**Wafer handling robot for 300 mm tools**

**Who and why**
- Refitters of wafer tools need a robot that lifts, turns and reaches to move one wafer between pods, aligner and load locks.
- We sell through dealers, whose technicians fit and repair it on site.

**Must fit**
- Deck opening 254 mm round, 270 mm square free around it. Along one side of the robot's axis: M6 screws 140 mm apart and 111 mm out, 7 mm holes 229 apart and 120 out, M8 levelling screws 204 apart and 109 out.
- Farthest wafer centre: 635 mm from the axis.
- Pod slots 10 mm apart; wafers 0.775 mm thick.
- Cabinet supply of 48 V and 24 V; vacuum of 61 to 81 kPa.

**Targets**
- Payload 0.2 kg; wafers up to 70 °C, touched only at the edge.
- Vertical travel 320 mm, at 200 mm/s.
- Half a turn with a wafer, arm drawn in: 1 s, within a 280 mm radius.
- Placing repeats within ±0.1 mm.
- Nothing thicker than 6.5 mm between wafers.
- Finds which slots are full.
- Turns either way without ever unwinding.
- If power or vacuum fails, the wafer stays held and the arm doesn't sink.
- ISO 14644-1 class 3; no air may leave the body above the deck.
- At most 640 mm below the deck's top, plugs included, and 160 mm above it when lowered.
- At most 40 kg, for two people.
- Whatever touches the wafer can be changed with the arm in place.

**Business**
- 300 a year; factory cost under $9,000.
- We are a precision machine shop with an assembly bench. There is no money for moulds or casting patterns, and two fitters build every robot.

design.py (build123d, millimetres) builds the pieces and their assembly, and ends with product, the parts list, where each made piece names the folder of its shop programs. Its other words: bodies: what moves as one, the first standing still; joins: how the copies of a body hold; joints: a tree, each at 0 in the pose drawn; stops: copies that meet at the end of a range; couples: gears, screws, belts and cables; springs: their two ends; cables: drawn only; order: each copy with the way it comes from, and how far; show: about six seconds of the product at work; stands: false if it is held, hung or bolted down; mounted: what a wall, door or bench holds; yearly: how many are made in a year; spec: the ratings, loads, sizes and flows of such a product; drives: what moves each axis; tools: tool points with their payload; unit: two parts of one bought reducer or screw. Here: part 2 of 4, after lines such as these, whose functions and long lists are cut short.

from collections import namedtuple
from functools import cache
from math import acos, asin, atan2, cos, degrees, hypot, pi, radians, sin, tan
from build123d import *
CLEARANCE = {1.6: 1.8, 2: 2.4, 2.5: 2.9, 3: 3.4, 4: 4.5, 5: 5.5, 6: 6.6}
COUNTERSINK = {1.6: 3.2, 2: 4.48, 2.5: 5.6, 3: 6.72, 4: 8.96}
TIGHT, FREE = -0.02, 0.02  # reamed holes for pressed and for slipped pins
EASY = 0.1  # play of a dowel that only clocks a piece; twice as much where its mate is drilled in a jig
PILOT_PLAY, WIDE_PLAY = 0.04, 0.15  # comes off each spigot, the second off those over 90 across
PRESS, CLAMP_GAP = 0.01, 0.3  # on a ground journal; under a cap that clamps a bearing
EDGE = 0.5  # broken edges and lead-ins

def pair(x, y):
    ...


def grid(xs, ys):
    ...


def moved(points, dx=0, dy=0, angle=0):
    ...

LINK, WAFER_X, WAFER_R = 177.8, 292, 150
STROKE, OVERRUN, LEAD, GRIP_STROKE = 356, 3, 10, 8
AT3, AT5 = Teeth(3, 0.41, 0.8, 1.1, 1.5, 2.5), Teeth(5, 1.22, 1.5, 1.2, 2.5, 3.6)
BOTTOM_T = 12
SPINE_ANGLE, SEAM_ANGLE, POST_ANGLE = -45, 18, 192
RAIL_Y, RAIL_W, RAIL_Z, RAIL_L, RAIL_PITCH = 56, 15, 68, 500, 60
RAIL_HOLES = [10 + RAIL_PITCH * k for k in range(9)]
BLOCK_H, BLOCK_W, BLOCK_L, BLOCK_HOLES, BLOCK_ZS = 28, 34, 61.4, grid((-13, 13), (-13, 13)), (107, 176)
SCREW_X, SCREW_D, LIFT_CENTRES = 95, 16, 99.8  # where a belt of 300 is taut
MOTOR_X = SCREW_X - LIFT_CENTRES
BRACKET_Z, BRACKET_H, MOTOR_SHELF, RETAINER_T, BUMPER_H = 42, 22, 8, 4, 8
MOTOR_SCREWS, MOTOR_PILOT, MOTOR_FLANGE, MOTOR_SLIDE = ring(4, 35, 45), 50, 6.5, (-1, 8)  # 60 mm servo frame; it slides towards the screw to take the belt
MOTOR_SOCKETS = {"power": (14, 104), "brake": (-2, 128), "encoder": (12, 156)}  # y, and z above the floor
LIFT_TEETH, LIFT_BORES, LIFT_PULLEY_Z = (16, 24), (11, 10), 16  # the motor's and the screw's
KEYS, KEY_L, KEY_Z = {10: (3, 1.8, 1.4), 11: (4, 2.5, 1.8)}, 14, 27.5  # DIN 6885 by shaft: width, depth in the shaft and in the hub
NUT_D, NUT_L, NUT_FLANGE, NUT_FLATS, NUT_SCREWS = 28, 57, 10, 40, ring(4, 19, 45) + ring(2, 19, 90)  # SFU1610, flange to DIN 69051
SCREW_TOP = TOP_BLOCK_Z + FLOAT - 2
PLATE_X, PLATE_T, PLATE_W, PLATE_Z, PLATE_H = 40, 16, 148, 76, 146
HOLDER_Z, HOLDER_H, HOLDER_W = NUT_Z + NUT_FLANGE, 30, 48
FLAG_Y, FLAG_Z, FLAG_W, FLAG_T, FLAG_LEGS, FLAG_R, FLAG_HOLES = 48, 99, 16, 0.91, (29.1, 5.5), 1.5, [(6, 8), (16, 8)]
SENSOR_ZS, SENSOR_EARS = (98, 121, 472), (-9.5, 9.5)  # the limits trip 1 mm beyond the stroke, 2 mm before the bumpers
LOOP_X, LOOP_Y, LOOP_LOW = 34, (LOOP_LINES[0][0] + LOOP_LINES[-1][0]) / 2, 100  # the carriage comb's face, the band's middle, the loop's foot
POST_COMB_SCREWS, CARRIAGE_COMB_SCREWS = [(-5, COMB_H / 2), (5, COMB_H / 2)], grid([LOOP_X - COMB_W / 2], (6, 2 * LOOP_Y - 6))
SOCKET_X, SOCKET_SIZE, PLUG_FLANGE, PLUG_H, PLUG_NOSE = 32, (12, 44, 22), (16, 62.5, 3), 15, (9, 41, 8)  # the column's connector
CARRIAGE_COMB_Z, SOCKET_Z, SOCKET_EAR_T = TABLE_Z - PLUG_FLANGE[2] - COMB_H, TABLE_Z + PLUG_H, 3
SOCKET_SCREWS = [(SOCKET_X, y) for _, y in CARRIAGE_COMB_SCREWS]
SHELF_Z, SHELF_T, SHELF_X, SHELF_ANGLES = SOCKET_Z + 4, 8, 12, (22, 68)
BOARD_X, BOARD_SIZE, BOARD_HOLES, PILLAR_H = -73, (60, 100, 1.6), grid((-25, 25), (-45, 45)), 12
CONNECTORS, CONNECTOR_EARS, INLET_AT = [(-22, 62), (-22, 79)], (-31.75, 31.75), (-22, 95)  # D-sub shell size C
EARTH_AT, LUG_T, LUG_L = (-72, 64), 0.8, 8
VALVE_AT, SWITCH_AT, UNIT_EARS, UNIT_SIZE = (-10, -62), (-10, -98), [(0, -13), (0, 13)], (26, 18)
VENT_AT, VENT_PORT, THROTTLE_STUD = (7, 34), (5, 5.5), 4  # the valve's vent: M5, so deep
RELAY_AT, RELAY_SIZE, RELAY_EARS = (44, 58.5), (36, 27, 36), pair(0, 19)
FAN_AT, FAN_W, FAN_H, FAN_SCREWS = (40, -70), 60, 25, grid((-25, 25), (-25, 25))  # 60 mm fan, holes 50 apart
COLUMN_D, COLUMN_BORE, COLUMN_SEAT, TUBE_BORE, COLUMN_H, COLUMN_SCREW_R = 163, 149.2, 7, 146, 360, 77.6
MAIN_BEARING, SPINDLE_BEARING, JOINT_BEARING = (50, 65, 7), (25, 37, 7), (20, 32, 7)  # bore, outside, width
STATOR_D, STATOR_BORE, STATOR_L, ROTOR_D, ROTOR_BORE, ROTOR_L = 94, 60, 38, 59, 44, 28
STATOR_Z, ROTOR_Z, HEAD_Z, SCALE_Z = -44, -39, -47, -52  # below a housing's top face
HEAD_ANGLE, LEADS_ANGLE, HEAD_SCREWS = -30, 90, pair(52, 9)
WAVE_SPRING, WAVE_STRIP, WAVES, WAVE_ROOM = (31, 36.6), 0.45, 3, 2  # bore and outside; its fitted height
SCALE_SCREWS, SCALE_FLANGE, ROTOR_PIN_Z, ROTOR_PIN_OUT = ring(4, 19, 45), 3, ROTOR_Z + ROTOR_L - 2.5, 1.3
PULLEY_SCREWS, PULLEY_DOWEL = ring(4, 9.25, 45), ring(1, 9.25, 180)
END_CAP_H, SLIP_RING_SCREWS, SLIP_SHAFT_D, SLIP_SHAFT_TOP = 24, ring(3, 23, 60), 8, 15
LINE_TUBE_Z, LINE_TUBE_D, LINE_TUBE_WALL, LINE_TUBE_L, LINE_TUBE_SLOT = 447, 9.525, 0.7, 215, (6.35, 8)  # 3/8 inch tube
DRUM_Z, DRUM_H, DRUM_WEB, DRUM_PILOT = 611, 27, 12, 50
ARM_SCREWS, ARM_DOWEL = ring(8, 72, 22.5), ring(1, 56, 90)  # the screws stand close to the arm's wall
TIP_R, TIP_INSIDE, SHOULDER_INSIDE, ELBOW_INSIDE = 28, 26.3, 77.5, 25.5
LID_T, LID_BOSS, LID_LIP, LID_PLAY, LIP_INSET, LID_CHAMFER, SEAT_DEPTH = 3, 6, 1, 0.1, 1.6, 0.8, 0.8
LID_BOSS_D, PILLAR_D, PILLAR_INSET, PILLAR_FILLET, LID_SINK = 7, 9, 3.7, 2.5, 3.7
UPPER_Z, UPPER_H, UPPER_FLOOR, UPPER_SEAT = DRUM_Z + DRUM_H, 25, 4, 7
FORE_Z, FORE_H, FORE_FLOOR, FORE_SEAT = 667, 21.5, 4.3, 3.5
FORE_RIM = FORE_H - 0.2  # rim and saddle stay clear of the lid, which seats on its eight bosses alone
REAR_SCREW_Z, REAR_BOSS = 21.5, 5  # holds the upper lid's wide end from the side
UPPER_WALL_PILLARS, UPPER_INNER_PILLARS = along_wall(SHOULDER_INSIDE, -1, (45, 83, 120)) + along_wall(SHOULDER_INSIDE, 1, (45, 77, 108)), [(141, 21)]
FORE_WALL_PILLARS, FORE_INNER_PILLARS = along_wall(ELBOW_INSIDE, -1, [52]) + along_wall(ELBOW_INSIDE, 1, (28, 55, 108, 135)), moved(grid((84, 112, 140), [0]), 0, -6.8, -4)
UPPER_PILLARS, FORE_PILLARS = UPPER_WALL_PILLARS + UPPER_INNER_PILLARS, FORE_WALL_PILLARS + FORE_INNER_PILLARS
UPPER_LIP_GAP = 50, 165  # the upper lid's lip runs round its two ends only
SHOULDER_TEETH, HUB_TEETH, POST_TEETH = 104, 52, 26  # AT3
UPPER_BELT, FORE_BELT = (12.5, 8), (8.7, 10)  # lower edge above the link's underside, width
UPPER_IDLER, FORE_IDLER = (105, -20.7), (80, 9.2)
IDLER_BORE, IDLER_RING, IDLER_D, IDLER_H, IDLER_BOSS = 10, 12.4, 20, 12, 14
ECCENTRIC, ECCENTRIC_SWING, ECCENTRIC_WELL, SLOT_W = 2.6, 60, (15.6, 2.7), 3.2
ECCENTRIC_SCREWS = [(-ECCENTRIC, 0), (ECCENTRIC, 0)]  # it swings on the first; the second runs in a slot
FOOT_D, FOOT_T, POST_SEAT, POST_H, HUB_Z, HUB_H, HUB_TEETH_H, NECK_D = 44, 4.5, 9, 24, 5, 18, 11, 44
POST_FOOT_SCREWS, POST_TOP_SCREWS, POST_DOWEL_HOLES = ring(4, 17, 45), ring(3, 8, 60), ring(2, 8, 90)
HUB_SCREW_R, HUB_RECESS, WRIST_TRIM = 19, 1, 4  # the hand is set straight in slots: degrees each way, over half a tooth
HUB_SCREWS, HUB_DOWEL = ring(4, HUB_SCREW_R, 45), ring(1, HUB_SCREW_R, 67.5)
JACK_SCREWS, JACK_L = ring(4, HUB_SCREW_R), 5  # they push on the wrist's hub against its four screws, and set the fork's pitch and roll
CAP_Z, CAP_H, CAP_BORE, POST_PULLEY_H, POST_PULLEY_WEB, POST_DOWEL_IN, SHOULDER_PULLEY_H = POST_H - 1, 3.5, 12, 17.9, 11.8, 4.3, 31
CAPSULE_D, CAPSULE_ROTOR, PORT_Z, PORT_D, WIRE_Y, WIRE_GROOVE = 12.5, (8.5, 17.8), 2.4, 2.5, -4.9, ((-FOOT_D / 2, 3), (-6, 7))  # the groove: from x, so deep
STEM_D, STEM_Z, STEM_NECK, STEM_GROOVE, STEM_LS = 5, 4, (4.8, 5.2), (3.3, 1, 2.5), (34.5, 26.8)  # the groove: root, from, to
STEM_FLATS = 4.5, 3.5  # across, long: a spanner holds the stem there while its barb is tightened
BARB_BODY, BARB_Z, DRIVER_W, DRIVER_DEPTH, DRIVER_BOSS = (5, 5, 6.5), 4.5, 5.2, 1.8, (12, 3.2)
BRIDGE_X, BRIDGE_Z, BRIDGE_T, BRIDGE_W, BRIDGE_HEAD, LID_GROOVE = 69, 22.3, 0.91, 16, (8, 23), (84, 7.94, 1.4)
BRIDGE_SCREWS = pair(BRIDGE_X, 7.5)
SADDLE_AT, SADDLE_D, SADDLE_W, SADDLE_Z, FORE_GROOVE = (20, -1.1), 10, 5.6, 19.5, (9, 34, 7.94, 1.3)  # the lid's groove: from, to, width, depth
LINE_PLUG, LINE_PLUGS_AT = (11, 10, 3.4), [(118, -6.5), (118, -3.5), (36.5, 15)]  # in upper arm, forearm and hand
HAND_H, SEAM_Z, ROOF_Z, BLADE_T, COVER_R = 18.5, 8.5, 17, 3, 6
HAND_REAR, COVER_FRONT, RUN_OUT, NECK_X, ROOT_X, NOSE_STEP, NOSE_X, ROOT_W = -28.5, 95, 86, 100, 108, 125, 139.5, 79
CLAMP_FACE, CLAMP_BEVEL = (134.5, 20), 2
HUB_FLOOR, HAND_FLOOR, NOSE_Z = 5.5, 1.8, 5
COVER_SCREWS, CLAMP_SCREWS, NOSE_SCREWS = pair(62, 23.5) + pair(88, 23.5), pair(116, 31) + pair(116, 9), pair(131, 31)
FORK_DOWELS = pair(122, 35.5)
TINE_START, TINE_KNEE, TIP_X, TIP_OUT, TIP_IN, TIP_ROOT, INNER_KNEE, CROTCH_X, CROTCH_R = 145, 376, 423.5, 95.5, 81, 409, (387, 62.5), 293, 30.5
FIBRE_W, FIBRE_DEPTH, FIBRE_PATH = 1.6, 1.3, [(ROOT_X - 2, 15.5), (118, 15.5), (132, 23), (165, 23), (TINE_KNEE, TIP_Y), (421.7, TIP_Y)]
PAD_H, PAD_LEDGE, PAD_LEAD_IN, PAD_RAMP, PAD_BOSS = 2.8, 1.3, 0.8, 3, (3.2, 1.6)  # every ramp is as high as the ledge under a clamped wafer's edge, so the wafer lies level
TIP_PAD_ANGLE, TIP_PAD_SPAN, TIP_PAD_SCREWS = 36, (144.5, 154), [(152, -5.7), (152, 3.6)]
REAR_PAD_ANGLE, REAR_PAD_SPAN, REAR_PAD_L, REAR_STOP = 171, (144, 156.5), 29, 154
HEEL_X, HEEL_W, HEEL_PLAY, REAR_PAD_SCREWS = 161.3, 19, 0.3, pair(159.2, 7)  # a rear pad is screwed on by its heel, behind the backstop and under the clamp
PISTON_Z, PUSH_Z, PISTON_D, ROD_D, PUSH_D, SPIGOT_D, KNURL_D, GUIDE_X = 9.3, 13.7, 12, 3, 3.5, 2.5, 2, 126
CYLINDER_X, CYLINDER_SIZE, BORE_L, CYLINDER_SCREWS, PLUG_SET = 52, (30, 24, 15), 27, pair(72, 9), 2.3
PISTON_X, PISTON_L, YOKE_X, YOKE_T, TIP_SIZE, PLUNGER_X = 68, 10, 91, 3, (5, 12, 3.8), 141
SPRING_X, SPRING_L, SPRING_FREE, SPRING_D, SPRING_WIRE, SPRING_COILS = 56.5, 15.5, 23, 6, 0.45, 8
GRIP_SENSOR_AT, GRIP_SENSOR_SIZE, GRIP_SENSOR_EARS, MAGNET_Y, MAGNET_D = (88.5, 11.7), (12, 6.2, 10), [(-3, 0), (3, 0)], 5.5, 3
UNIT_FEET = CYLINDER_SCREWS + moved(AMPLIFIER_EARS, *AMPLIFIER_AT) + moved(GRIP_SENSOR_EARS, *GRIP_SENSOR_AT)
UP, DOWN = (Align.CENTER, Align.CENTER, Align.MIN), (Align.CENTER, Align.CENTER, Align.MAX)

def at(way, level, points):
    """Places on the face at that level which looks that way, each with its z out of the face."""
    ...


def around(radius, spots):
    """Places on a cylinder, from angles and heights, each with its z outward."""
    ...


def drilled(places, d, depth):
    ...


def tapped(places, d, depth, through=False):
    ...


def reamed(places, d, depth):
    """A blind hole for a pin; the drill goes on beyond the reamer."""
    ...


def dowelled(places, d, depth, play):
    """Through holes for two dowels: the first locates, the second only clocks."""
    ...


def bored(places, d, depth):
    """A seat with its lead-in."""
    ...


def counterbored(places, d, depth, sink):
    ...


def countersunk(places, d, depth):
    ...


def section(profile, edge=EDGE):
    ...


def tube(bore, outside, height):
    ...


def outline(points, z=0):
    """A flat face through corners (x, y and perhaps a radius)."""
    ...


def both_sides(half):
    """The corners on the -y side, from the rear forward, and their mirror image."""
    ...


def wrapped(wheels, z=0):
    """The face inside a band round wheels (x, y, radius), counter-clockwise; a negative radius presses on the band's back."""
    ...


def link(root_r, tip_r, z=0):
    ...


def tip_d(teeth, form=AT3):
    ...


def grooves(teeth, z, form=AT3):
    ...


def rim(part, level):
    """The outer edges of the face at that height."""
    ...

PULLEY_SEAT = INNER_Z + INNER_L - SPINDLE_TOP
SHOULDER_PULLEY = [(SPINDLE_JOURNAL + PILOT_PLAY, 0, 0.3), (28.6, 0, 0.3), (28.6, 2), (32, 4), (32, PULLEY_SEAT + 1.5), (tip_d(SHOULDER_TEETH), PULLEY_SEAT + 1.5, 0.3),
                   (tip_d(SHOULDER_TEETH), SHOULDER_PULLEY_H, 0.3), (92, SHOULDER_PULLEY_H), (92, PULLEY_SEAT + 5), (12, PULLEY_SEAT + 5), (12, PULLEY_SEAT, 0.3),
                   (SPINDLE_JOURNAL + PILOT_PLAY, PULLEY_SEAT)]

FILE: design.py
def make_shoulder_pulley():
    with BuildPart() as pulley:
        revolve(section(SHOULDER_PULLEY), Axis.Z)
        extrude(grooves(SHOULDER_TEETH, PULLEY_SEAT), SHOULDER_PULLEY_H, mode=Mode.SUBTRACT)
        drilled(at("+z", PULLEY_SEAT + 5, PULLEY_SCREWS), CLEARANCE[3], 5)
        drilled(at("+z", PULLEY_SEAT + 5, PULLEY_DOWEL), 3 + EASY, 5)
    return pulley.part


# ---------------------------------------------------------------- links and their joints


def eccentric_slot(idler):
    """Start, middle and end of the arc in which an eccentric's second screw runs."""
    pivot = moved(ECCENTRIC_SCREWS, *idler)[0]
    return [moved([(2 * ECCENTRIC, 0)], *pivot, angle)[0] for angle in (-ECCENTRIC_SWING, 0, ECCENTRIC_SWING)]


def idler_z(belt):
    return belt[0] + belt[1] / 2 - IDLER_H / 2


def link_room(root_r, tip_r, pillars, d):
    """The room inside a link's wall or a lid's lip, with round pillars blended into its sides."""
    with BuildSketch() as room:
        add(link(root_r, tip_r))
        with Locations(*[Location(spot, 90 if spot[1] > 0 else -90) for spot in pillars]):
            Circle(d / 2, mode=Mode.SUBTRACT)
        fillet([corner for corner in room.vertices() if any(hypot(corner.X - x, corner.Y - y) < d for x, y in pillars)], PILLAR_FILLET)
    return room.sketch


def wall_pillars(root_inside, pillars):
    """The pillars on a link's walls."""
    room = link_room(root_inside, TIP_INSIDE, pillars, PILLAR_D)
    with BuildSketch() as metal:
        add(link(root_inside, TIP_INSIDE))
        add(room, mode=Mode.SUBTRACT)
    return metal.sketch


def link_inside(height, seat, pillars, idler, belt):
    """What both links have inside: holes for the lid's screws, the next post's seat, and the boss of the idler, which is set from below with the arm closed."""
    with Locations(idler):
        Cylinder(IDLER_BOSS / 2, idler_z(belt), align=UP)
    drilled(at("-z", 0, [idler]), *ECCENTRIC_WELL)
    drilled(at("-z", 0, moved(ECCENTRIC_SCREWS[:1], *idler)), CLEARANCE[2.5], idler_z(belt))
    extrude(slot_face(eccentric_slot(idler)), idler_z(belt), dir=(0, 0, 1), mode=Mode.SUBTRACT)
    drilled(at("+z", seat + 1, [(LINK, 0)]), FOOT_D, 1)
    counterbored(at("-z", 0, pillars), 3, height - LID_BOSS, LID_SINK)
    countersunk(at("-z", 0, moved(POST_FOOT_SCREWS, LINK)), 3, seat)


def rib(pillars, width):
    """A wall through a row of screws."""
    with BuildSketch() as wall:
        SlotCenterPoint((Vector(pillars[0]) + Vector(pillars[-1])) / 2, pillars[-1], width)
    return wall.sketch


def slot_face(arc):
    with BuildSketch() as slot:
        SlotArc(Edge.make_three_point_arc(*arc), SLOT_W)
    return slot.sketch


def hub_seat(floor):
    """The underside of forearm and hand, where a joint's hub is screwed on."""
    drilled(at("-z", 0, [(0, 0)]), NECK_D, HUB_RECESS)
    drilled(at("-z", 0, [(0, 0)]), 29, floor)


def make_upper_arm():
    with BuildPart() as arm:
        extrude(link(COLUMN_D / 2, TIP_R), UPPER_H)
        chamfer(rim(arm, 0), EDGE)
        chamfer(rim(arm, UPPER_H), 0.3)
        extrude(link(SHOULDER_INSIDE, TIP_INSIDE, UPPER_SEAT + SEAT_DEPTH), UPPER_H, mode=Mode.SUBTRACT)
        with BuildSketch(Plane.XY.offset(UPPER_FLOOR)) as floor:  # the elbow's end stays thicker
            add(link(SHOULDER_INSIDE, TIP_INSIDE))
            with Locations((LINK - 26, 0)):
                Rectangle(80, 100, align=(Align.MIN, Align.CENTER), mode=Mode.SUBTRACT)
            fillet(floor.vertices().group_by(Axis.X)[-1], 7)
        extrude(amount=UPPER_H, mode=Mode.SUBTRACT)
        extrude(wall_pillars(SHOULDER_INSIDE, UPPER_WALL_PILLARS), UPPER_H - LID_BOSS, dir=(0, 0, 1))
        with Locations(*UPPER_INNER_PILLARS):
            Cylinder(PILLAR_D / 2, UPPER_H - LID_BOSS, align=UP)
        link_inside(UPPER_H, UPPER_SEAT, UPPER_PILLARS, UPPER_IDLER, UPPER_BELT)
        with BuildSketch():  # carries the line bridge
            with Locations((BRIDGE_X, 0)):
                RectangleRounded(*BRIDGE_HEAD, 2)
        extrude(amount=BRIDGE_Z)
        tapped(at("+z", BRIDGE_Z, BRIDGE_SCREWS), 2.5, 6.5)
        drilled(at("-z", 0, [(0, 0)]), DRUM_PILOT, UPPER_FLOOR)
        drilled(at("-z", 0, ARM_SCREWS), CLEARANCE[4], UPPER_FLOOR)
        drilled(at("-z", 0, ARM_DOWEL), 3 + EASY, UPPER_FLOOR)
        countersunk(around(COLUMN_D / 2, [(180, REAR_SCREW_Z)]), 2, 5)
    return arm.part


def make_forearm():
    with BuildPart() as arm:
        extrude(link(TIP_R, TIP_R), FORE_RIM)
        chamfer(rim(arm, 0), EDGE)
        chamfer(rim(arm, FORE_RIM), 0.3)
        extrude(link(ELBOW_INSIDE, TIP_INSIDE, FORE_FLOOR), FORE_H, mode=Mode.SUBTRACT)
        extrude(wall_pillars(ELBOW_INSIDE, FORE_WALL_PILLARS), FORE_H - LID_BOSS, dir=(0, 0, 1))
        extrude(rib(FORE_INNER_PILLARS, LID_BOSS_D), FORE_H - LID_BOSS)
        link_inside(FORE_H, FORE_SEAT, FORE_PILLARS, FORE_IDLER, FORE_BELT)
        with Locations(SADDLE_AT):  # holds tube and cable up under the lid, clear of pulley and belt
            Cylinder(SADDLE_D / 2, FORE_RIM, align=UP)
        with Locations((*SADDLE_AT, SADDLE_Z)):
            Box(SADDLE_D + 1, SADDLE_W, FORE_H, align=UP, mode=Mode.SUBTRACT)
        hub_seat(FORE_FLOOR)
        drilled(at("-z", 0, HUB_SCREWS), CLEARANCE[3], FORE_FLOOR)
        drilled(at("-z", 0, HUB_DOWEL), 3 + EASY, FORE_FLOOR)
    return arm.part


def lid(root_r, root_inside, pillars, room):
    with BuildPart() as plate:
        extrude(link(root_r, TIP_R), LID_T)
        chamfer(rim(plate, LID_T), LID_CHAMFER)
        extrude(link(root_inside - LID_PLAY, TIP_INSIDE - LID_PLAY), -LID_LIP)  # locates the lid
        extrude(room, LID_LIP, dir=(0, 0, -1), mode=Mode.SUBTRACT)
        with Locations(*pillars):
            Cylinder(LID_BOSS_D / 2, LID_BOSS, align=DOWN)
        tapped(at("-z", -LID_BOSS, pillars), 3, 5.5)
        drilled(at("+z", LID_T, [(LINK, 0)]), NECK_D + 1, LID_T)
    return plate.part


def make_upper_lid():
    with BuildSketch() as room:
        add(link(SHOULDER_INSIDE - LIP_INSET, TIP_INSIDE - LIP_INSET))
        with Locations((sum(UPPER_LIP_GAP) / 2, 0)):
            Rectangle(UPPER_LIP_GAP[1] - UPPER_LIP_GAP[0], COLUMN_D)
    plain, rear = lid(COLUMN_D / 2, SHOULDER_INSIDE, UPPER_PILLARS, room.sketch), SHOULDER_INSIDE - LID_PLAY
    with BuildPart() as plate:
        add(plain)
        with Locations((REAR_BOSS - rear, 0)):  # the lip gives way to the boss
            Box(4 * REAR_BOSS, 4 * REAR_BOSS, LID_LIP, align=DOWN, mode=Mode.SUBTRACT)
            Cylinder(REAR_BOSS, LID_BOSS, align=DOWN)
        tapped(around(rear, [(180, REAR_SCREW_Z - UPPER_H)]), 2, 7)
        length, width, depth = LID_GROOVE
        with BuildSketch():  # with the line bridge it makes a duct over the shoulder pulley
            SlotCenterPoint((length / 2, 0), (length, 0), width)
        extrude(amount=depth, mode=Mode.SUBTRACT)
    return plate.part


def make_forearm_lid():
    room = link_room(ELBOW_INSIDE - LIP_INSET, TIP_INSIDE - LIP_INSET, FORE_WALL_PILLARS, LID_BOSS_D)  # the lip runs all round and shuts the seam as a labyrinth
    plain = lid(TIP_R, ELBOW_INSIDE, FORE_PILLARS, room)
    with BuildPart() as plate:
        add(plain)
        with BuildSketch():  # turns the elbow's union by the flats of its barb
            SlotCenterToCenter(8, DRIVER_W)
        extrude(amount=DRIVER_DEPTH, mode=Mode.SUBTRACT)
        start, end, width, depth = FORE_GROOVE
        with BuildSketch():  # with the saddle it makes a duct over the post pulley
            SlotCenterPoint(((start + end) / 2, SADDLE_AT[1]), (end, SADDLE_AT[1]), width)
        extrude(amount=depth, mode=Mode.SUBTRACT)
    return plate.part


def bridge_plan():
    """The line bridge's outline, and its window: across for the line tube's prongs, and forward for the lines."""
    (length, width), half, slot, prong = BRIDGE_HEAD, BRIDGE_W / 2, LINE_TUBE_SLOT[0] / 2, 3.75
    edge = both_sides([(-half, half), (BRIDGE_X - length / 2, half), (BRIDGE_X - length / 2, width / 2), (BRIDGE_X + length / 2, width / 2)])
    return edge, both_sides([(-prong, LINE_TUBE_D / 2 + 0.2), (prong, LINE_TUBE_D / 2 + 0.2), (prong, slot), (9, slot)])


def make_line_bridge():
    edge, window = bridge_plan()
    with BuildPart() as bridge:
        extrude(outline(edge), BRIDGE_T, dir=(0, 0, 1))
        extrude(outline(window), BRIDGE_T, dir=(0, 0, 1), mode=Mode.SUBTRACT)
        drilled(at("+z", BRIDGE_T, BRIDGE_SCREWS), CLEARANCE[2.5], BRIDGE_T)
    return bridge.part


CAPSULE_SEAT, STEM_BORE, CHAMBER = CAPSULE_D + 0.04, STEM_D + FREE, (1, STEM_Z - 0.8)
POST = [(0, 0), (FOOT_D - PILOT_PLAY, 0), (FOOT_D - PILOT_PLAY, FOOT_T), (23.5, FOOT_T), (23.5, POST_SEAT), (JOINT_BEARING[0], POST_SEAT), (JOINT_BEARING[0], POST_H), (CAPSULE_SEAT, POST_H),
        (CAPSULE_SEAT, POST_SEAT), (STEM_BORE, POST_SEAT), (STEM_BORE, CHAMBER[1]), (STEM_D - 0.2, CHAMBER[1], 0), (STEM_D - 0.2, CHAMBER[0]), (0, CHAMBER[0])]
PORT = around((FOOT_D - PILOT_PLAY) / 2, [(180, PORT_Z)])


@cache
def make_post():
    """It holds a capsule slip ring, and under that the chamber in which the union's stem turns."""
    with BuildPart() as post:
        revolve(section(POST, 0.3), Axis.Z)
        for start, depth in WIRE_GROOVE:
            with BuildSketch():
                SlotCenterPoint((start / 2, WIRE_Y), (0, WIRE_Y), SLOT_W)
            extrude(amount=depth, mode=Mode.SUBTRACT)
        drilled(at("-z", 0, [(0, WIRE_Y)]), 2.6, POST_SEAT)
        reamed(PORT, PORT_D + TIGHT, 5)
        drilled(PORT, 2.2, FOOT_D / 2)
        tapped(at("-z", 0, POST_FOOT_SCREWS), 3, FOOT_T, through=True)
        tapped(at("+z", POST_H, POST_TOP_SCREWS), 2, 6.5)
        reamed(at("+z", POST_H, POST_DOWEL_HOLES), 2 + FREE, 4)
    return post.part


def stem_section(length):
    """A hollow stem: an O-ring at its foot, the capsule's rotor round its middle, and a thread for the barb in its top."""
    (neck, shoulder), (root, start, end) = STEM_NECK, STEM_GROOVE
    return [(1.6, 0, 0), (neck, 0), (neck, start, 0), (root, start), (root, end), (neck, end, 0), (neck, shoulder), (STEM_D, shoulder, 0), (STEM_D, length),
            (3, length, 0), (3, length - 4), (2.5, length - 4, 0), (2.5, 12), (1.6, 12, 0)]


def union_stem(length):
    across, flat_l = STEM_FLATS
    with BuildPart() as stem:
        revolve(section(stem_section(length), 0.2), Axis.Z)
        with Locations(*[(0, side * (across + 1) / 2, length) for side in (-1, 1)]):
            Box(STEM_D, 1, flat_l, align=DOWN, mode=Mode.SUBTRACT)
    return stem.part


def make_elbow_union_stem():
    return union_stem(STEM_LS[0])


def make_wrist_union_stem():
    return union_stem(STEM_LS[1])


JOINT_HUB = [(29, 0), (tip_d(HUB_TEETH), 0), (tip_d(HUB_TEETH), HUB_TEETH_H), (NECK_D - PILOT_PLAY, HUB_TEETH_H), (NECK_D - PILOT_PLAY, HUB_H), (JOINT_BEARING[1] + TIGHT, HUB_H),
             (JOINT_BEARING[1] + TIGHT, POST_SEAT - HUB_Z), (29, POST_SEAT - HUB_Z)]


@cache
def make_joint_hub():
    with BuildPart() as hub:
        revolve(section(JOINT_HUB, 0.3), Axis.Z)
        extrude(grooves(HUB_TEETH, 0), HUB_TEETH_H, mode=Mode.SUBTRACT)
        tapped(at("+z", HUB_H, HUB_SCREWS), 3, 8)
        reamed(at("+z", HUB_H, HUB_DOWEL), 3 + TIGHT, 5)
    return hub.part


CAP_SEAT = JOINT_BEARING[0] + PILOT_PLAY
CAP_RECESS = POST_H - CAP_Z + CLAMP_GAP
POST_CAP = [(CAP_SEAT, 0), (23.5, 0), (23.5, CAP_H), (CAP_BORE, CAP_H), (CAP_BORE, CAP_RECESS), (CAP_SEAT, CAP_RECESS)]


def make_post_cap():
    with BuildPart() as cap:
        revolve(section(POST_CAP, 0.3), Axis.Z)
        drilled(at("+z", CAP_H, POST_TOP_SCREWS), 2.2, CAP_H)
    return cap.part


POST_PULLEY = [(CAP_SEAT, 0, 0.2), (23.5, 0, 0), (23.5, 1), (tip_d(POST_TEETH), 1.5), (tip_d(POST_TEETH), POST_PULLEY_H), (20.2, POST_PULLEY_H, 0), (20.2, POST_PULLEY_WEB),
               (CAP_BORE, POST_PULLEY_WEB), (CAP_BORE, CAP_RECESS), (CAP_SEAT, CAP_RECESS)]


def make_post_pulley():
    """It clamps the elbow's bearings as the cap does the wrist's. Two dowels, bonded into it, take the belt's 4 N m into the post, with 250 N each."""
    with BuildPart() as pulley:
        revolve(section(POST_PULLEY, 0.3), Axis.Z)
        extrude(grooves(POST_TEETH, 0), POST_PULLEY_H, mode=Mode.SUBTRACT)
        drilled(at("+z", POST_PULLEY_WEB, POST_TOP_SCREWS), 2.2, POST_PULLEY_WEB)
        reamed(at("-z", CAP_RECESS, POST_DOWEL_HOLES), 2 + FREE, POST_DOWEL_IN)
    return pulley.part


ECCENTRIC_STUD = [(0, CLAMP_GAP), (IDLER_BORE - PILOT_PLAY, CLAMP_GAP), (IDLER_BORE - PILOT_PLAY, IDLER_H), (IDLER_RING, IDLER_H), (IDLER_RING, IDLER_H + 1.5), (0, IDLER_H + 1.5)]


@cache
def make_eccentric():
    with BuildPart() as eccentric:
        revolve(section(ECCENTRIC_STUD, 0.3), Axis.Z)
        tapped(at("-z", CLAMP_GAP, ECCENTRIC_SCREWS), 2.5, 9)
    return eccentric.part


# ---------------------------------------------------------------- hand


def hand_plan(front, z=0):
    """The housing's outline: its bowed rear end, and the corners of one side from there forward."""
    corner = HAND_REAR + 4.5
    with BuildSketch(Plane.XY.offset(z)) as plan:
        with BuildLine():
            Polyline(*both_sides([(corner, TIP_R), *front]))
            ThreePointArc((corner, TIP_R), (HAND_REAR, 0), (corner, -TIP_R))
        make_face()
        fillet(plan.vertices().group_by(Axis.X)[0], 8)
        if len(front) > 1:
            fillet(plan.vertices().filter_by_position(Axis.X, NECK_X - 1, NECK_X + 1), 3.5)
    return plan.sketch


def hand_room(rear, front, z):
    """The room inside housing and cover, narrower between the cover's screws."""
    return outline(both_sides([(rear, 23, 7 if rear < 0 else 3.5), (50, 23, 7), (57, 19, 7), (front, 19, 3.5)]), z)


TRIM_SLOTS = [moved([(HUB_SCREW_R, side * HUB_SCREW_R * tan(radians(WRIST_TRIM))) for side in (-1, 1)], angle=degrees(atan2(y, x))) for x, y in HUB_SCREWS]


def make_wrist_housing():
    with BuildPart() as housing:
        extrude(hand_plan([(NECK_X, TIP_R), (ROOT_X, ROOT_W / 2), (NOSE_X - 2, ROOT_W / 2)]), SEAM_Z)
        with Locations((NOSE_STEP, 0, 0)):
            Box(30, 100, NOSE_Z, align=(Align.MIN, Align.CENTER, Align.MIN), mode=Mode.SUBTRACT)
        extrude(hand_room(-23, NECK_X, HUB_FLOOR), SEAM_Z, mode=Mode.SUBTRACT)
        extrude(hand_room(24.5, NECK_X, HAND_FLOOR), SEAM_Z, mode=Mode.SUBTRACT)
        hub_seat(HUB_FLOOR)
        with BuildSketch():
            for middle, (_, end) in zip(HUB_SCREWS, TRIM_SLOTS):
                SlotCenterPoint(middle, end, SLOT_W)
        extrude(amount=HUB_FLOOR, mode=Mode.SUBTRACT)
        tapped(at("+z", HUB_FLOOR, JACK_SCREWS), 4, HUB_FLOOR, through=True)
        counterbored(at("-z", 0, COVER_SCREWS + CLAMP_SCREWS), 2.5, SEAM_Z, 3)
        drilled(at("+z", SEAM_Z, NOSE_SCREWS), CLEARANCE[2.5], SEAM_Z)
        reamed(at("+z", SEAM_Z, FORK_DOWELS[:1]), 2.5 + FREE, 3.5)
        drilled(at("+z", SEAM_Z, FORK_DOWELS[1:]), 2.5 + EASY, 3.5)
        countersunk(at("-z", 0, UNIT_FEET), 2, HAND_FLOOR)
    return housing.part


COVER_H, ROUNDER_PILOT, PUSH_SLOT = HAND_H - SEAM_Z, 3, PUSH_Z + PUSH_D / 2 + 0.4 - SEAM_Z


DRIVER_ZS = ROOF_Z - SEAM_Z - DRIVER_BOSS[1], ROOF_Z - SEAM_Z - DRIVER_BOSS[1] + DRIVER_DEPTH  # the boss's end and its slot's floor


def make_wrist_cover():
    with BuildSketch(Plane.XZ) as run_out:  # where the rounded edge ends
        with Locations((0, COVER_H - COVER_R)):
            Rectangle(ROUNDER_PILOT + COVER_R, COVER_R, align=(Align.MIN, Align.MIN))
        with Locations((ROUNDER_PILOT + COVER_R, COVER_H - COVER_R)):
            Circle(COVER_R, mode=Mode.SUBTRACT)
    cutter = Solid.revolve(run_out.sketch.face(), 360, Axis.Z)
    with BuildPart() as front:
        extrude(outline(both_sides([(RUN_OUT, TIP_R), (COVER_FRONT, TIP_R)])), COVER_H)
        with Locations(*pair(RUN_OUT, TIP_R + ROUNDER_PILOT)):
            add(cutter, mode=Mode.SUBTRACT)
    with BuildPart() as cover:
        extrude(hand_plan([(RUN_OUT, TIP_R)]), COVER_H)
        fillet(rim(cover, COVER_H).filter_by(lambda edge: edge.center().X < RUN_OUT - 1), COVER_R)
        add(front.part)
        extrude(hand_room(-23, ROOT_X, 0), ROOF_Z - SEAM_Z, mode=Mode.SUBTRACT)
        with Locations((0, 0, DRIVER_ZS[0])):  # turns the wrist's union by the flats of its barb
            Cylinder(DRIVER_BOSS[0] / 2, DRIVER_BOSS[1], align=UP)
            Box(DRIVER_BOSS[0] + 1, DRIVER_W, DRIVER_ZS[1] - DRIVER_ZS[0], align=UP, mode=Mode.SUBTRACT)
        tapped(at("-z", 0, COVER_SCREWS), 2.5, 5.3)
    return cover.part


HEEL_ROOM = BLADE_T + PAD_H + HEEL_PLAY


def make_blade_clamp():
    start = COVER_FRONT + 0.1
    with BuildPart() as clamp:
        extrude(outline(both_sides([(start, TIP_R), (NECK_X, TIP_R, 3.5), (ROOT_X, ROOT_W / 2), (NOSE_X, ROOT_W / 2), CLAMP_FACE])), COVER_H)
        chamfer(rim(clamp, COVER_H).filter_by(lambda edge: edge.center().X > CLAMP_FACE[0] - 1), CLAMP_BEVEL)
        with Locations((ROOT_X - 0.2, 0, 0)):
            Box(50, 100, BLADE_T, align=(Align.MIN, Align.CENTER, Align.MIN), mode=Mode.SUBTRACT)
        with Locations((ROOT_X, 0, 0)):  # passages for the fibres and the push rod
            Box(40, 38, BLADE_T, align=UP, mode=Mode.SUBTRACT)
            Box(80, PUSH_D + 0.1, PUSH_SLOT, align=UP, mode=Mode.SUBTRACT)
        with BuildSketch():  # only the slot's front end guides the rod
            SlotCenterPoint((ROOT_X, 0), (GUIDE_X - 2, 0), PUSH_D + 1.1)
            with Locations((PLUNGER_X - GRIP_STROKE - 1, 0)):  # room for the tip when it is drawn back
                RectangleRounded(10, TIP_SIZE[1] + 2, 1.6, align=(Align.MIN, Align.CENTER))
        extrude(amount=PUSH_SLOT, mode=Mode.SUBTRACT)
        with BuildSketch():  # room for the rear pads' heels
            with Locations(*[Location(on_wafer([(HEEL_X + HEEL_PLAY, 0)], angle)[0], angle) for angle in (-REAR_PAD_ANGLE, REAR_PAD_ANGLE)]):
                RectangleRounded(7, HEEL_W + 3, 1.3, align=(Align.MAX, Align.CENTER))
        extrude(amount=HEEL_ROOM, mode=Mode.SUBTRACT)
        tapped(at("-z", BLADE_T, CLAMP_SCREWS + NOSE_SCREWS), 2.5, 4.2)
        reamed(at("-z", BLADE_T, FORK_DOWELS), 2.5 + TIGHT, 4)  # the dowels come away with the clamp, and the fork then draws out forward
    return clamp.part


def on_wafer(points, angle):
    return moved(points, WAFER_X, 0, angle)


PAD_SCREWS = [(x, side * y) for x, y in on_wafer(TIP_PAD_SCREWS, TIP_PAD_ANGLE) + on_wafer(REAR_PAD_SCREWS, REAR_PAD_ANGLE) for side in (-1, 1)]


def make_fork():
    across = atan2(INNER_KNEE[1], INNER_KNEE[0] - CROTCH_X) + acos(CROTCH_R / hypot(INNER_KNEE[0] - CROTCH_X, INNER_KNEE[1]))
    crotch = (CROTCH_X + CROTCH_R * cos(across), CROTCH_R * sin(across))
    with BuildPart() as fork:
        with BuildSketch():
            add(outline(both_sides([(ROOT_X, ROOT_W / 2), (TINE_START, ROOT_W / 2, 20), (TINE_KNEE, TIP_OUT, 50), (TIP_X, TIP_OUT), (TIP_X, TIP_IN), (TIP_ROOT, TIP_IN, 4), (*INNER_KNEE, 6), crotch])))
            with Locations((CROTCH_X, 0)):
                Circle(CROTCH_R, mode=Mode.SUBTRACT)
        extrude(amount=BLADE_T)
        with BuildSketch():  # channels for the mapping fibres, and the beam's way across the tips
            for side in (-1, 1):
                path = [(x, side * y) for x, y in FIBRE_PATH]
                for start, end in [*zip(path, path[1:]), ((path[-1][0], side * (TIP_IN - 1)), (path[-1][0], side * (TIP_OUT + 1)))]:
                    SlotCenterPoint((Vector(start) + Vector(end)) / 2, end, FIBRE_W)
        extrude(amount=FIBRE_DEPTH, mode=Mode.SUBTRACT)
        drilled(at("+z", BLADE_T, CLAMP_SCREWS + NOSE_SCREWS), CLEARANCE[2.5], BLADE_T)
        dowelled(at("+z", BLADE_T, FORK_DOWELS), 2.5, BLADE_T, EASY)
        drilled(at("+z", BLADE_T, PAD_SCREWS), PAD_BOSS[0] + 2 * EASY, PAD_BOSS[1] + EASY)
        countersunk(at("-z", 0, PAD_SCREWS), 1.6, BLADE_T)
    return fork.part


def backstop(stop):
    """Where a ramp ends at a backstop of that radius, and the backstop's height under its lead-in."""
    foot = PAD_LEDGE + (stop - WAFER_R) * tan(radians(PAD_RAMP))
    return (stop, foot), PAD_H - PAD_LEAD_IN - foot

def pad(plan, stop, screws):
    """A rest pad, x outward from the wafer's centre: a ramp that rises to a backstop, which leans in by the same angle and opens above into a lead-in of 45 degrees."""
    foot, wall = backstop(stop)
    with BuildPart() as rest:
        extrude(outline(plan), PAD_H, dir=(0, 0, 1))
        with BuildSketch(Plane.XZ):
            with Locations(Location(foot, PAD_RAMP)):
                Polygon((-30, 0), (0, 0), (0, wall), (PAD_H, wall + PAD_H), (-30, wall + PAD_H), align=None)
        extrude(amount=30, both=True, mode=Mode.SUBTRACT)
        with Locations(*screws):  # bosses lengthen the screws' threads
            Cylinder(PAD_BOSS[0] / 2, PAD_BOSS[1], align=DOWN)
        tapped(at("+z", PAD_H, screws), 1.6, PAD_H + PAD_BOSS[1], through=True)
    return rest.part


def tip_pad(side):
    (inner, outer), angle = TIP_PAD_SPAN, radians(TIP_PAD_ANGLE)
    along = lambda radius, y: (radius, side * (y - radius * sin(angle)) / cos(angle))
    return pad([along(inner, TIP_IN + 0.3), along(outer, TIP_IN + 0.3), along(outer, TIP_OUT - 0.3), along(inner, TIP_OUT - 0.3)], WAFER_R, [(x, side * y) for x, y in TIP_PAD_SCREWS])


def make_left_tip_pad():
    return tip_pad(1)


def make_right_tip_pad():
    return tip_pad(-1)


@cache
def make_rear_pad():
    heel = [(REAR_PAD_SPAN[1], HEEL_W / 2, 2.5), (HEEL_X, HEEL_W / 2, 1)]
    return pad(both_sides([(x, REAR_PAD_L / 2, 1) for x in REAR_PAD_SPAN] + heel), REAR_STOP, REAR_PAD_SCREWS)


def make_cylinder():
    length, width, height = CYLINDER_SIZE
    with BuildPart() as cylinder:
        Box(*CYLINDER_SIZE, align=(Align.MIN, Align.CENTER, Align.CENTER))
        bored(at("-x", 0, [(0, 0)]), PISTON_D + FREE, BORE_L)
        drilled(at("+x", length, [(0, 0)]), ROD_D + 0.1, length - BORE_L)
        drilled(at("+x", length, [(0, -4.8)]), 1.2, length - BORE_L)  # vent
        tapped(at("-z", -height / 2, moved(CYLINDER_SCREWS, -CYLINDER_X)), 2, 5.5)
        tapped(at("+y", width / 2, [(PLUG_SET, 0)]), 2.5, width / 2, through=True)
    return cylinder.part


SLIDING_D, SEAL_ROOT, BLEED = PISTON_D - 0.04, 10.3, (1.6, 0.4)
PLUG = [(3, 0, 0), (14.5, 0), (14.5, 2), (SLIDING_D, 2), (SLIDING_D, 3, 0), (10.6, 3), (10.6, 5.65), (SLIDING_D, 5.65, 0), (SLIDING_D, 6.6, 0), (SEAL_ROOT, 6.6), (SEAL_ROOT, 8.1), (SLIDING_D, 8.1, 0),
        (SLIDING_D, 9), (8, 9), (8, 9.6, 0), (6.4, 9.6, 0), (6.4, 6.5), (3, 6.5, 0)]
PISTON_FIT = PISTON_D - 0.01  # a clearance seal without friction; its leak, about 0.4 l/min, is drawn away with the vacuum
PISTON = [(6.4, 0), (PISTON_FIT, 0), (PISTON_FIT, PISTON_L), (ROD_D + TIGHT, PISTON_L, 0), (ROD_D + TIGHT, 4, 0), (6.4, 4)]
ROD_X = PISTON_X + 4.5
PISTON_ROD = [(0, 0), (ROD_D, 0), (ROD_D, YOKE_X - ROD_X, 0), (SPIGOT_D, YOKE_X - ROD_X), (SPIGOT_D, YOKE_X + YOKE_T - ROD_X), (0, YOKE_X + YOKE_T - ROD_X)]
PUSH_L = PLUNGER_X - YOKE_X
PUSH_ROD = [(0, 0), (SPIGOT_D, 0), (SPIGOT_D, YOKE_T), (PUSH_D, YOKE_T, 0), (PUSH_D, PUSH_L, 0), (KNURL_D, PUSH_L), (KNURL_D, PUSH_L + 2.8), (0, PUSH_L + 2.8)]  # the tip's spigot is knurled


def make_plug():
    with BuildPart() as plug:
        revolve(section(PLUG, 0.3), Axis.Z)
    return plug.part


def make_piston():
    with BuildPart() as piston:
        revolve(section(PISTON, 0.3), Axis.Z)
        Box(PISTON_D, *BLEED, align=UP, mode=Mode.SUBTRACT)  # lets air past the rear cushion, which would trap the vacuum
    return piston.part


def make_piston_rod():
    with BuildPart() as rod:
        revolve(section(PISTON_ROD, 0.3), Axis.Z)
    return rod.part


def make_push_rod():
    with BuildPart() as rod:
        revolve(section(PUSH_ROD, 0.3), Axis.Z)
    return rod.part


def make_yoke():
    offset = PUSH_Z - PISTON_Z
    with BuildPart() as yoke:
        extrude(wrapped([(0, 0, 3), (0, MAGNET_Y, 2.7), (-offset, 0, 3)]), YOKE_T)
        drilled(at("+z", YOKE_T, [(0, MAGNET_Y)]), MAGNET_D + EASY, YOKE_T)
        drilled(at("+z", YOKE_T, [(0, 0), (-offset, 0)]), SPIGOT_D + TIGHT, YOKE_T)
    return yoke.part


def make_plunger_tip():
    length, width, height = TIP_SIZE
    with BuildPart() as tip:
        with BuildSketch(Plane.XZ):  # its face leans 5 degrees over the wafer's edge
            Polygon((0, -height / 2), (length - height * tan(radians(5)), -height / 2), (length, height / 2), (0, height / 2), align=None)
        extrude(amount=width / 2, both=True)
        drilled(at("-x", 0, [(0, 0)]), KNURL_D - 0.05, 3.2)
    return tip.part


def make_grip_spring():
    with BuildPart() as spring:
        revolve(section(tube(SPRING_D - 2 * SPRING_WIRE, SPRING_D, SPRING_L), 0), Axis.Z)
    return spring.part


# ---------------------------------------------------------------- bought parts


def round_part(profile, edge=0.3):
    with BuildPart() as part:
        revolve(section(profile, edge), Axis.Z)
    return part.part


@cache
def screw(standard, d, length):
    head = {1.6: 3, 2: 3.8, 2.5: 4.5, 3: 5.5, 4: 7, 5: 8.5}.get(d)
    key = {1.6: 0.9, 2: 1.5, 2.5: 2, 3: 2.5, 4: 3, 5: 4, 8: 4}[d]
    if standard == "ISO4762":
        top, crown = d, [(d, 0), (head, 0), (head, d, 0.1 * d)]
    elif standard == "ISO7380":
        top, crown, key = 0.55 * d, [(d, 0), (1.9 * d, 0), (1.9 * d, 0.08 * d), (1.55 * d, 0.35 * d), (0.9 * d, 0.55 * d)], 0.63 * d
    elif standard == "ISO4026":
        top, crown, key = 0, [(d, 0)], 0.5 * d
    else:
        top, crown, key = 0, [(d, (d - COUNTERSINK[d]) / 2), (COUNTERSINK[d], 0)], 0.6 * d
    with BuildPart() as part:
        revolve(section([(0, -length), (d, -length, 0.12 * d), *crown, (0, top)], 0), Axis.Z)
        with BuildSketch(Plane.XY.offset(top)):
            RegularPolygon(key / 2, 6, major_radius=False)
        extrude(amount=-0.45 * d, mode=Mode.SUBTRACT)
    return part.part


@cache
def dowel(d, length):
    return round_part(tube(0, d, length), 0.1 * d)


@cache
def bearing(bore, outside, width):
    """Its inner and its outer ring."""
    middle = bore + 0.32 * (outside - bore)
    return round_part([(bore, 0, 0.3), (middle, 0), (middle, width), (bore, width, 0.3)], 0), round_part([(middle + 0.1, 0), (outside, 0, 0.3), (outside, width, 0.3), (middle + 0.1, width)], 0)


def wave_spring():
    """One turn with a gap, as fitted: its free height is 1.8 more."""
    (bore, outside), rise = WAVE_SPRING, (WAVE_ROOM - WAVE_STRIP) / 2
    with BuildPart() as spring:
        for angle in range(10, 360, 10):
            with BuildSketch(Plane.XZ.rotated((0, 0, angle))):
                with Locations(((bore + outside) / 4, WAVE_ROOM / 2 + rise * sin(radians(WAVES * angle)))):
                    Rectangle((outside - bore) / 2, WAVE_STRIP)
        loft()
    return spring.part


def o_ring(bore, cord):
    with BuildPart() as part:
        Torus((bore + cord) / 2, cord / 2)
    return part.part


def belt(wheels, width, form=AT3):
    with BuildPart() as band:
        extrude(wrapped([(x, y, r + form.back * (r > 0)) for x, y, r in wheels]), width)
        extrude(wrapped([(x, y, r - form.back * (r < 0)) for x, y, r in wheels]), width, mode=Mode.SUBTRACT)
    return band.part


def arm_belt(teeth, idler, width):
    wheels = [(0, 0, tip_d(teeth) / 2), (*idler, -IDLER_D / 2), (LINK, 0, tip_d(HUB_TEETH) / 2)]
    return belt(wheels if idler[1] < 0 else wheels[::-1], width)


def lift_pulley(teeth, bore, flange):
    d, (width, _, depth) = tip_d(teeth, AT5), KEYS[bore]
    rim = [(d + 2 * flange, 0), (d + 2 * flange, 1), (d, 1), (d, 12), (d + 2 * flange, 12), (d + 2 * flange, 13)] if flange else [(d, 0), (d, 13)]
    with BuildPart() as pulley:
        revolve(section([(bore, 0), *rim, (21.6, 13), (21.6, 19), (bore, 19)], 0.2), Axis.Z)
        extrude(grooves(teeth, 1 if flange else 0, AT5), 11 if flange else 13, mode=Mode.SUBTRACT)
        Box(bore / 2 + depth, width + FREE, 19, align=(Align.MIN, Align.CENTER, Align.MIN), mode=Mode.SUBTRACT)
        drilled(at("-x", -11, [(0, 16)]), 3, 11)
    return pulley.part


def key_face(shaft, z):
    """A parallel key's outline, on the floor of its seat in that shaft."""
    width, depth, _ = KEYS[shaft]
    with BuildSketch(Plane.YZ.offset(shaft / 2 - depth)) as face:
        with Locations((0, z)):
            SlotOverall(KEY_L, width, rotation=90)
    return face.sketch


def parallel_key(shaft):
    with BuildPart() as key:
        extrude(key_face(shaft, 0), KEYS[shaft][0], dir=(1, 0, 0))
    return key.part


@cache
def idler_rings(width):
    """Its inner ring, and the roller whose flanges keep a belt of that width on its pulleys."""
    bore, flange, end, lip = IDLER_RING + 0.1, IDLER_D + 2.5, 0.4, (IDLER_H - width) / 2 - 0.2
    roller = [(bore, end), (flange, end), (flange, lip), (IDLER_D, lip), (IDLER_D, IDLER_H - lip), (flange, IDLER_H - lip), (flange, IDLER_H - end), (bore, IDLER_H - end)]
    return round_part(tube(IDLER_BORE, IDLER_RING, IDLER_H)), round_part(roller, 0)


def rail_section(play=0):
    half = RAIL_W / 2 + play
    return outline(both_sides([(-RAIL_W - play, half), (-11.5 + play, half), (-10, half - 1.8), (-6.5, half - 1.8), (-5 - play, half), (0, half)]))


@cache
def rail():
    with BuildPart() as part:
        extrude(rail_section(), RAIL_L)
        counterbored(at("-x", -RAIL_W, grid([0], RAIL_HOLES)), 4, RAIL_W, 5.3)
    return part.part


@cache
def guide_block():
    with BuildPart() as block:
        with Locations((-(BLOCK_H + 4.3) / 2, 0)):
            Box(BLOCK_H - 4.3, BLOCK_W, 39.4)
            Box(BLOCK_H - 5.3, BLOCK_W - 1, BLOCK_L)  # end caps with their wipers
        extrude(rail_section(0.03), BLOCK_L, both=True, mode=Mode.SUBTRACT)
        drilled(at("-x", -BLOCK_H, BLOCK_HOLES), 4, 5)
    return block.part


def ball_screw():
    seat = BRACKET_Z + BRACKET_H
    with BuildPart() as shaft:
        revolve(section([(0, 15), (10, 15), (10, 35), (12, 35), (12, seat), (SCREW_D, seat), (SCREW_D, SCREW_TOP), (12.5, SCREW_TOP), (12.5, SCREW_TOP + 2),
                         (10 + PRESS, SCREW_TOP + 2), (10 + PRESS, SCREW_TOP + 9), (0, SCREW_TOP + 9)], 0.3), Axis.Z)
        with Locations((-5, 0, 15)):
            Box(1, 10, 19.5, align=UP, mode=Mode.SUBTRACT)  # flat for the pulley's set screw
        extrude(key_face(LIFT_BORES[1], KEY_Z), 5, dir=(1, 0, 0), mode=Mode.SUBTRACT)
    return shaft.part


def ball_nut():
    with BuildPart() as nut:
        revolve(section([(SCREW_D + 0.05, 0), (48, 0), (48, NUT_FLANGE), (NUT_D - 0.02, NUT_FLANGE), (NUT_D - 0.02, NUT_L), (SCREW_D + 0.05, NUT_L)]), Axis.Z)
        Box(NUT_FLATS, 50, 3 * NUT_L, mode=Mode.INTERSECT)
        drilled(at("-z", 0, NUT_SCREWS), CLEARANCE[5], NUT_FLANGE)
    return nut.part


def lift_motor():
    with BuildPart() as motor:
        for z, height, corner in ((0, MOTOR_FLANGE, 4), (MOTOR_FLANGE, 62 - MOTOR_FLANGE, 4), (62, 34, 4), (96, 20, 4)):  # flange, stator, brake, encoder
            with BuildSketch(Plane.XY.offset(z)):
                RectangleRounded(60 - z // 30, 60 - z // 30, corner)
            extrude(amount=height)
        Cylinder(MOTOR_PILOT / 2, 3, align=DOWN)
        with Locations(*[(-30, y, z - BRACKET_Z - MOTOR_SHELF) for y, z in MOTOR_SOCKETS.values()]):  # keyed sockets
            Box(10, 10, 10)
        drilled(at("+z", 60, [(0, 0)]), 11.1, 63)
        with Locations((0, 0, MOTOR_FLANGE)), GridLocations(61, 61, 2, 2):  # room for the screws' heads and their key
            Box(20, 20, 120, align=UP, mode=Mode.SUBTRACT)
        drilled(at("-z", 0, MOTOR_SCREWS), CLEARANCE[4], MOTOR_FLANGE)
    return motor.part


def lift_motor_shaft():
    with BuildPart() as shaft:
        revolve(section([(0, -30), (11, -30), (11, 59.9), (0, 59.9)]), Axis.Z)
        with Locations((-5.5, 0, -30)):
            Box(2, 11, 20, align=UP, mode=Mode.SUBTRACT)  # flat for the pulley's set screw
        extrude(key_face(LIFT_BORES[0], KEY_Z - BRACKET_Z - MOTOR_SHELF), 5, dir=(1, 0, 0), mode=Mode.SUBTRACT)
    return shaft.part


@cache
def rotor():
    with BuildPart() as magnets:
        revolve(section(tube(ROTOR_BORE, ROTOR_D, ROTOR_L), 0.3), Axis.Z)
        with Locations((0, 0, ROTOR_PIN_Z - ROTOR_Z - 2)):  # notch for its pin
            Box(ROTOR_BORE / 2 + ROTOR_PIN_OUT + 0.3, 3 + FREE, ROTOR_L, align=(Align.MIN, Align.CENTER, Align.MIN), mode=Mode.SUBTRACT)
    return magnets.part


@cache
def stator():
    d = STATOR_D - 0.04
    return round_part([(STATOR_BORE + 3, 0), (d, 0), (d, STATOR_L), (STATOR_BORE + 3, STATOR_L), (STATOR_BORE + 3, STATOR_L - 6), (STATOR_BORE, STATOR_L - 6), (STATOR_BORE, 6), (STATOR_BORE + 3, 6)], EDGE)


@cache
def read_head():
    with BuildPart() as head:
        with Locations((52, 0)):
            Box(10, 24, 3, align=DOWN)
        with Locations((45, 0)):
            Box(24, 12, 11.5, align=DOWN)
        with Locations((33, 0, SCALE_Z - HEAD_Z + 0.75)):
            Box(14, 12, 3, align=DOWN, mode=Mode.SUBTRACT)  # the glass runs between light and detector
        drilled(at("+z", 0, HEAD_SCREWS), CLEARANCE[2.5], 3)
    return head.part


def slip_ring():
    with BuildPart() as case:
        revolve(section([(0, -52), (33, -52), (33, -3), (54, -3), (54, 0), (36.9, 0), (36.9, 1.5), (SLIP_SHAFT_D + 0.1, 1.5), (SLIP_SHAFT_D + 0.1, -5), (16.1, -5), (16.1, -30), (0, -30)], 0.3), Axis.Z)
        drilled(at("+z", 0, SLIP_RING_SCREWS), CLEARANCE[3], 3)
    return case.part


@cache
def light_barrier():
    with BuildPart() as sensor:
        Box(2.5, 25, 7, align=(Align.MAX, Align.CENTER, Align.CENTER))
        Box(9.2, 12.6, 6, align=(Align.MAX, Align.CENTER, Align.CENTER))
        with Locations((-3.6, 0)):
            Box(9, 5, 7, align=(Align.MAX, Align.CENTER, Align.CENTER), mode=Mode.SUBTRACT)
        drilled(at("+x", 0, grid(SENSOR_EARS, [0])), 3.2, 3)
    return sensor.part


def connector(male):
    """D-sub shell size C, 37 contacts in two rows."""
    with BuildPart() as plug:
        Box(69.3, 12.5, 1, align=DOWN)
        extrude(outline(both_sides([(-28, 5.3, 3.2), (28, 5.3, 3.2)])), 12)
        extrude(outline([(-26.5, -4, 2), (26.5, -4, 2), (28, 4, 2), (-28, 4, 2)]), -7)
        if male:
            extrude(outline([(-25.9, -3.5, 1.6), (25.9, -3.5, 1.6), (27.3, 3.5, 1.6), (-27.3, 3.5, 1.6)], -1), -6, mode=Mode.SUBTRACT)
        for y, count in ((1.42, 19), (-1.42, 18)):
            with Locations((0, y, -1)), GridLocations(2.77, 0, count, 1):
                Cylinder(0.5, 5 if male else 6, align=DOWN, mode=Mode.ADD if male else Mode.SUBTRACT)
        drilled(at("+z", 0, grid(CONNECTOR_EARS, [0])), 3.2, 1)
    return plug.part


@cache
def pillar(height, stud_length):
    with BuildPart() as part:
        with BuildSketch():
            RegularPolygon(2.5, 6, major_radius=False)
        extrude(amount=height)
        Cylinder(1.5, stud_length, align=DOWN)
        drilled(at("+z", height, [(0, 0)]), 3, min(height - 1, 7))
    return part.part


VENT = at("-y", -UNIT_SIZE[1] / 2, [VENT_AT])


def air_unit(height, ports, vented=False):
    """The valve or the vacuum switch: a body on a foot, with barbs on top; the valve's vent is an M5 port in its side."""
    with BuildPart() as unit:
        Box(14, 33, 3, align=UP)
        Box(*UNIT_SIZE, height, align=UP)
        if vented:
            drilled(VENT, *VENT_PORT)
        with Locations(*[(x, 0, height) for x in ports]):
            Cylinder(1.5, 5, align=UP)
        drilled(at("+z", 3, UNIT_EARS), CLEARANCE[3], 3)
    return unit.part


def vent_throttle():
    """Its stud, a hexagon, the sintered filter, and the needle with its lock nut."""
    with BuildPart() as throttle:
        revolve(section([(2, -THROTTLE_STUD), (VENT_PORT[0], -THROTTLE_STUD), (VENT_PORT[0], 0), (7, 0), (7, 9), (3, 9), (3, 14), (0, 14), (0, 4), (2, 4)], 0.2), Axis.Z)
        for z, across, height in ((0, 8, 3.5), (9, 5.5, 1.8)):
            with BuildSketch(Plane.XY.offset(z)):
                RegularPolygon(across / 2, 6, major_radius=False)
                Circle(1, mode=Mode.SUBTRACT)
            extrude(amount=height)
        with Locations((0, 0, 14)):
            Box(0.6, 3, 1, align=DOWN, mode=Mode.SUBTRACT)
    return throttle.part


def relay():
    with BuildPart() as case:
        Box(8, 2 * RELAY_EARS[1][1] + 7, 3, align=UP)
        Box(*RELAY_SIZE, align=UP)
        drilled(at("+z", 3, RELAY_EARS), CLEARANCE[3], 3)
    return case.part


def fan_frame():
    with BuildPart() as frame:
        with BuildSketch():
            RectangleRounded(FAN_W, FAN_W, 5)
            Circle(FAN_W / 2 - 1, mode=Mode.SUBTRACT)
        extrude(amount=FAN_H)
        Cylinder(11, 4, align=UP)
        Cylinder(4, 18, align=UP)
        with PolarLocations(20, 4, 45):
            Box(22, 2, 3, align=UP)
        drilled(at("+z", FAN_H, FAN_SCREWS), CLEARANCE[4], FAN_H)
    return frame.part


def fan_impeller():
    with BuildPart() as impeller:
        revolve(section([(8.1, 4.5), (24, 4.5), (24, FAN_H - 1), (0, FAN_H - 1), (0, 18.1), (8.1, 18.1)]), Axis.Z)
        with PolarLocations(19, 7), Locations((0, 0, 14)):
            Box(16.5, 1, 16, rotation=(35, 0, 0))
    return impeller.part


def column_connector():
    """The socket, which hangs face down by its ears, and the plug in it, whose flange is screwed under the table; both from the socket's face."""
    (length, width, height), ears, ear_z = SOCKET_SIZE, moved(SOCKET_SCREWS, -SOCKET_X, -LOOP_Y), SHELF_Z + SHELF_T - SOCKET_Z
    with BuildPart() as socket:
        with BuildSketch() as body:
            RectangleRounded(length, width, 3)
        extrude(amount=height)
        with BuildSketch(Plane.XY.offset(ear_z)):
            SlotCenterPoint((0, 0), ears[1], length)
        extrude(amount=SOCKET_EAR_T)
        with BuildSketch():
            RectangleRounded(PLUG_NOSE[0] + EASY, PLUG_NOSE[1] + EASY, 2)
        extrude(amount=PLUG_NOSE[2] + EASY, mode=Mode.SUBTRACT)
        drilled(at("+z", ear_z + SOCKET_EAR_T, ears), CLEARANCE[3], SOCKET_EAR_T)
    with BuildPart() as plug:
        extrude(body.sketch, -PLUG_H)
        with BuildSketch():
            RectangleRounded(*PLUG_NOSE[:2], 2)
        extrude(amount=PLUG_NOSE[2])
        chamfer(rim(plug, PLUG_NOSE[2]), 1)
        with BuildSketch(Plane.XY.offset(-PLUG_H)):
            RectangleRounded(*PLUG_FLANGE[:2], 4)
        extrude(amount=-PLUG_FLANGE[2])
        drilled(at("+z", -PLUG_H, moved(CARRIAGE_COMB_SCREWS, -SOCKET_X, -LOOP_Y)), CLEARANCE[3], PLUG_FLANGE[2])
    return socket.part, plug.part


def ridged(hose, start, nose):
    """The outside of a barb for a tube of that bore, and the end of its passage."""
    return [(d, start + z) for d, z in ((hose, 0), (hose, nose - 2), (1.25 * hose, nose - 2), (0.9 * hose, nose), (1.2, nose))]


@cache
def elbow_barb():
    with BuildPart() as fitting:
        Box(*BARB_BODY, align=UP)
        Cylinder(1.5, 3, align=DOWN)
        with Locations(*at("+x", 0, [(0, BARB_Z)])):
            add(round_part([(1.2, 0), *ridged(2, 0, BARB_BODY[0] / 2 + 5)], 0))
        drilled(at("-z", -3, [(0, 0)]), 1.2, 3 + BARB_Z + 0.6)
        drilled(at("+x", BARB_BODY[0], [(0, BARB_Z)]), 1.2, BARB_BODY[0])
    return fitting.part


def barb(thread, length, collar, nose, hose, both_ends=False):
    """For a tube of that bore."""
    end = lambda start, side: [(d, start + side * z) for d, z in ridged(hose, 0, nose)]
    with BuildPart() as fitting:
        revolve(section([*(end(-length, -1)[::-1] if both_ends else [(1.2, -length)]), (thread, -length), (thread, 0), (hose, 0), *end(collar, 1)[1:]], 0), Axis.Z)
        with BuildSketch():
            RegularPolygon(thread / 2 + 1, 6, major_radius=False)
            Circle(0.6, mode=Mode.SUBTRACT)
        extrude(amount=collar)
    return fitting.part


def earth_lug():
    with BuildPart() as lug:
        extrude(wrapped([(0, 0, 4), (-LUG_L, 0, 2)]), LUG_T)
        with Locations((-LUG_L, 0)):
            Cylinder(1.8, 9, align=UP)
        drilled(at("+z", LUG_T, [(0, 0)]), 4.3, LUG_T)
    return lug.part


def lock_nut():
    with BuildPart() as nut:
        with BuildSketch():
            RegularPolygon(9, 6, major_radius=False)
            Circle(6, mode=Mode.SUBTRACT)
        extrude(amount=6)
    return nut.part


def hand_unit(size, ears):
    """The fibre amplifier or the grip sensor, screwed on from below."""
    with BuildPart() as case:
        Box(*size, align=UP)
        drilled(at("-z", 0, ears), 2, 5)
    return case.part


@cache
def line_plug():
    with BuildPart() as plug:
        Box(*LINE_PLUG, align=UP)
    return plug.part


# ---------------------------------------------------------------- places


def lifted(z):
    return Pos(0, 0, z)


def within(frame, places):
    return [frame * place for place in places]


SPINE, SEAM, CABLE_POST = Rot(0, 0, SPINE_ANGLE), Rot(0, 0, SEAM_ANGLE), Rot(0, 0, POST_ANGLE)
BRACKET, PLATE, HOLDER = SPINE * lifted(BRACKET_Z), SPINE * lifted(PLATE_Z), SPINE * lifted(HOLDER_Z)
SCREW, MOTOR = SPINE * Pos(SCREW_X, 0, 0), SPINE * Pos(MOTOR_X, 0, 0)
BOARD, FLAG = SPINE * Pos(BOARD_X, 0, BOTTOM_T + PILLAR_H), SPINE * Plane((PLATE_X - FLAG_T, FLAG_Y, FLAG_Z), (0, 1, 0), (1, 0, 0)).location
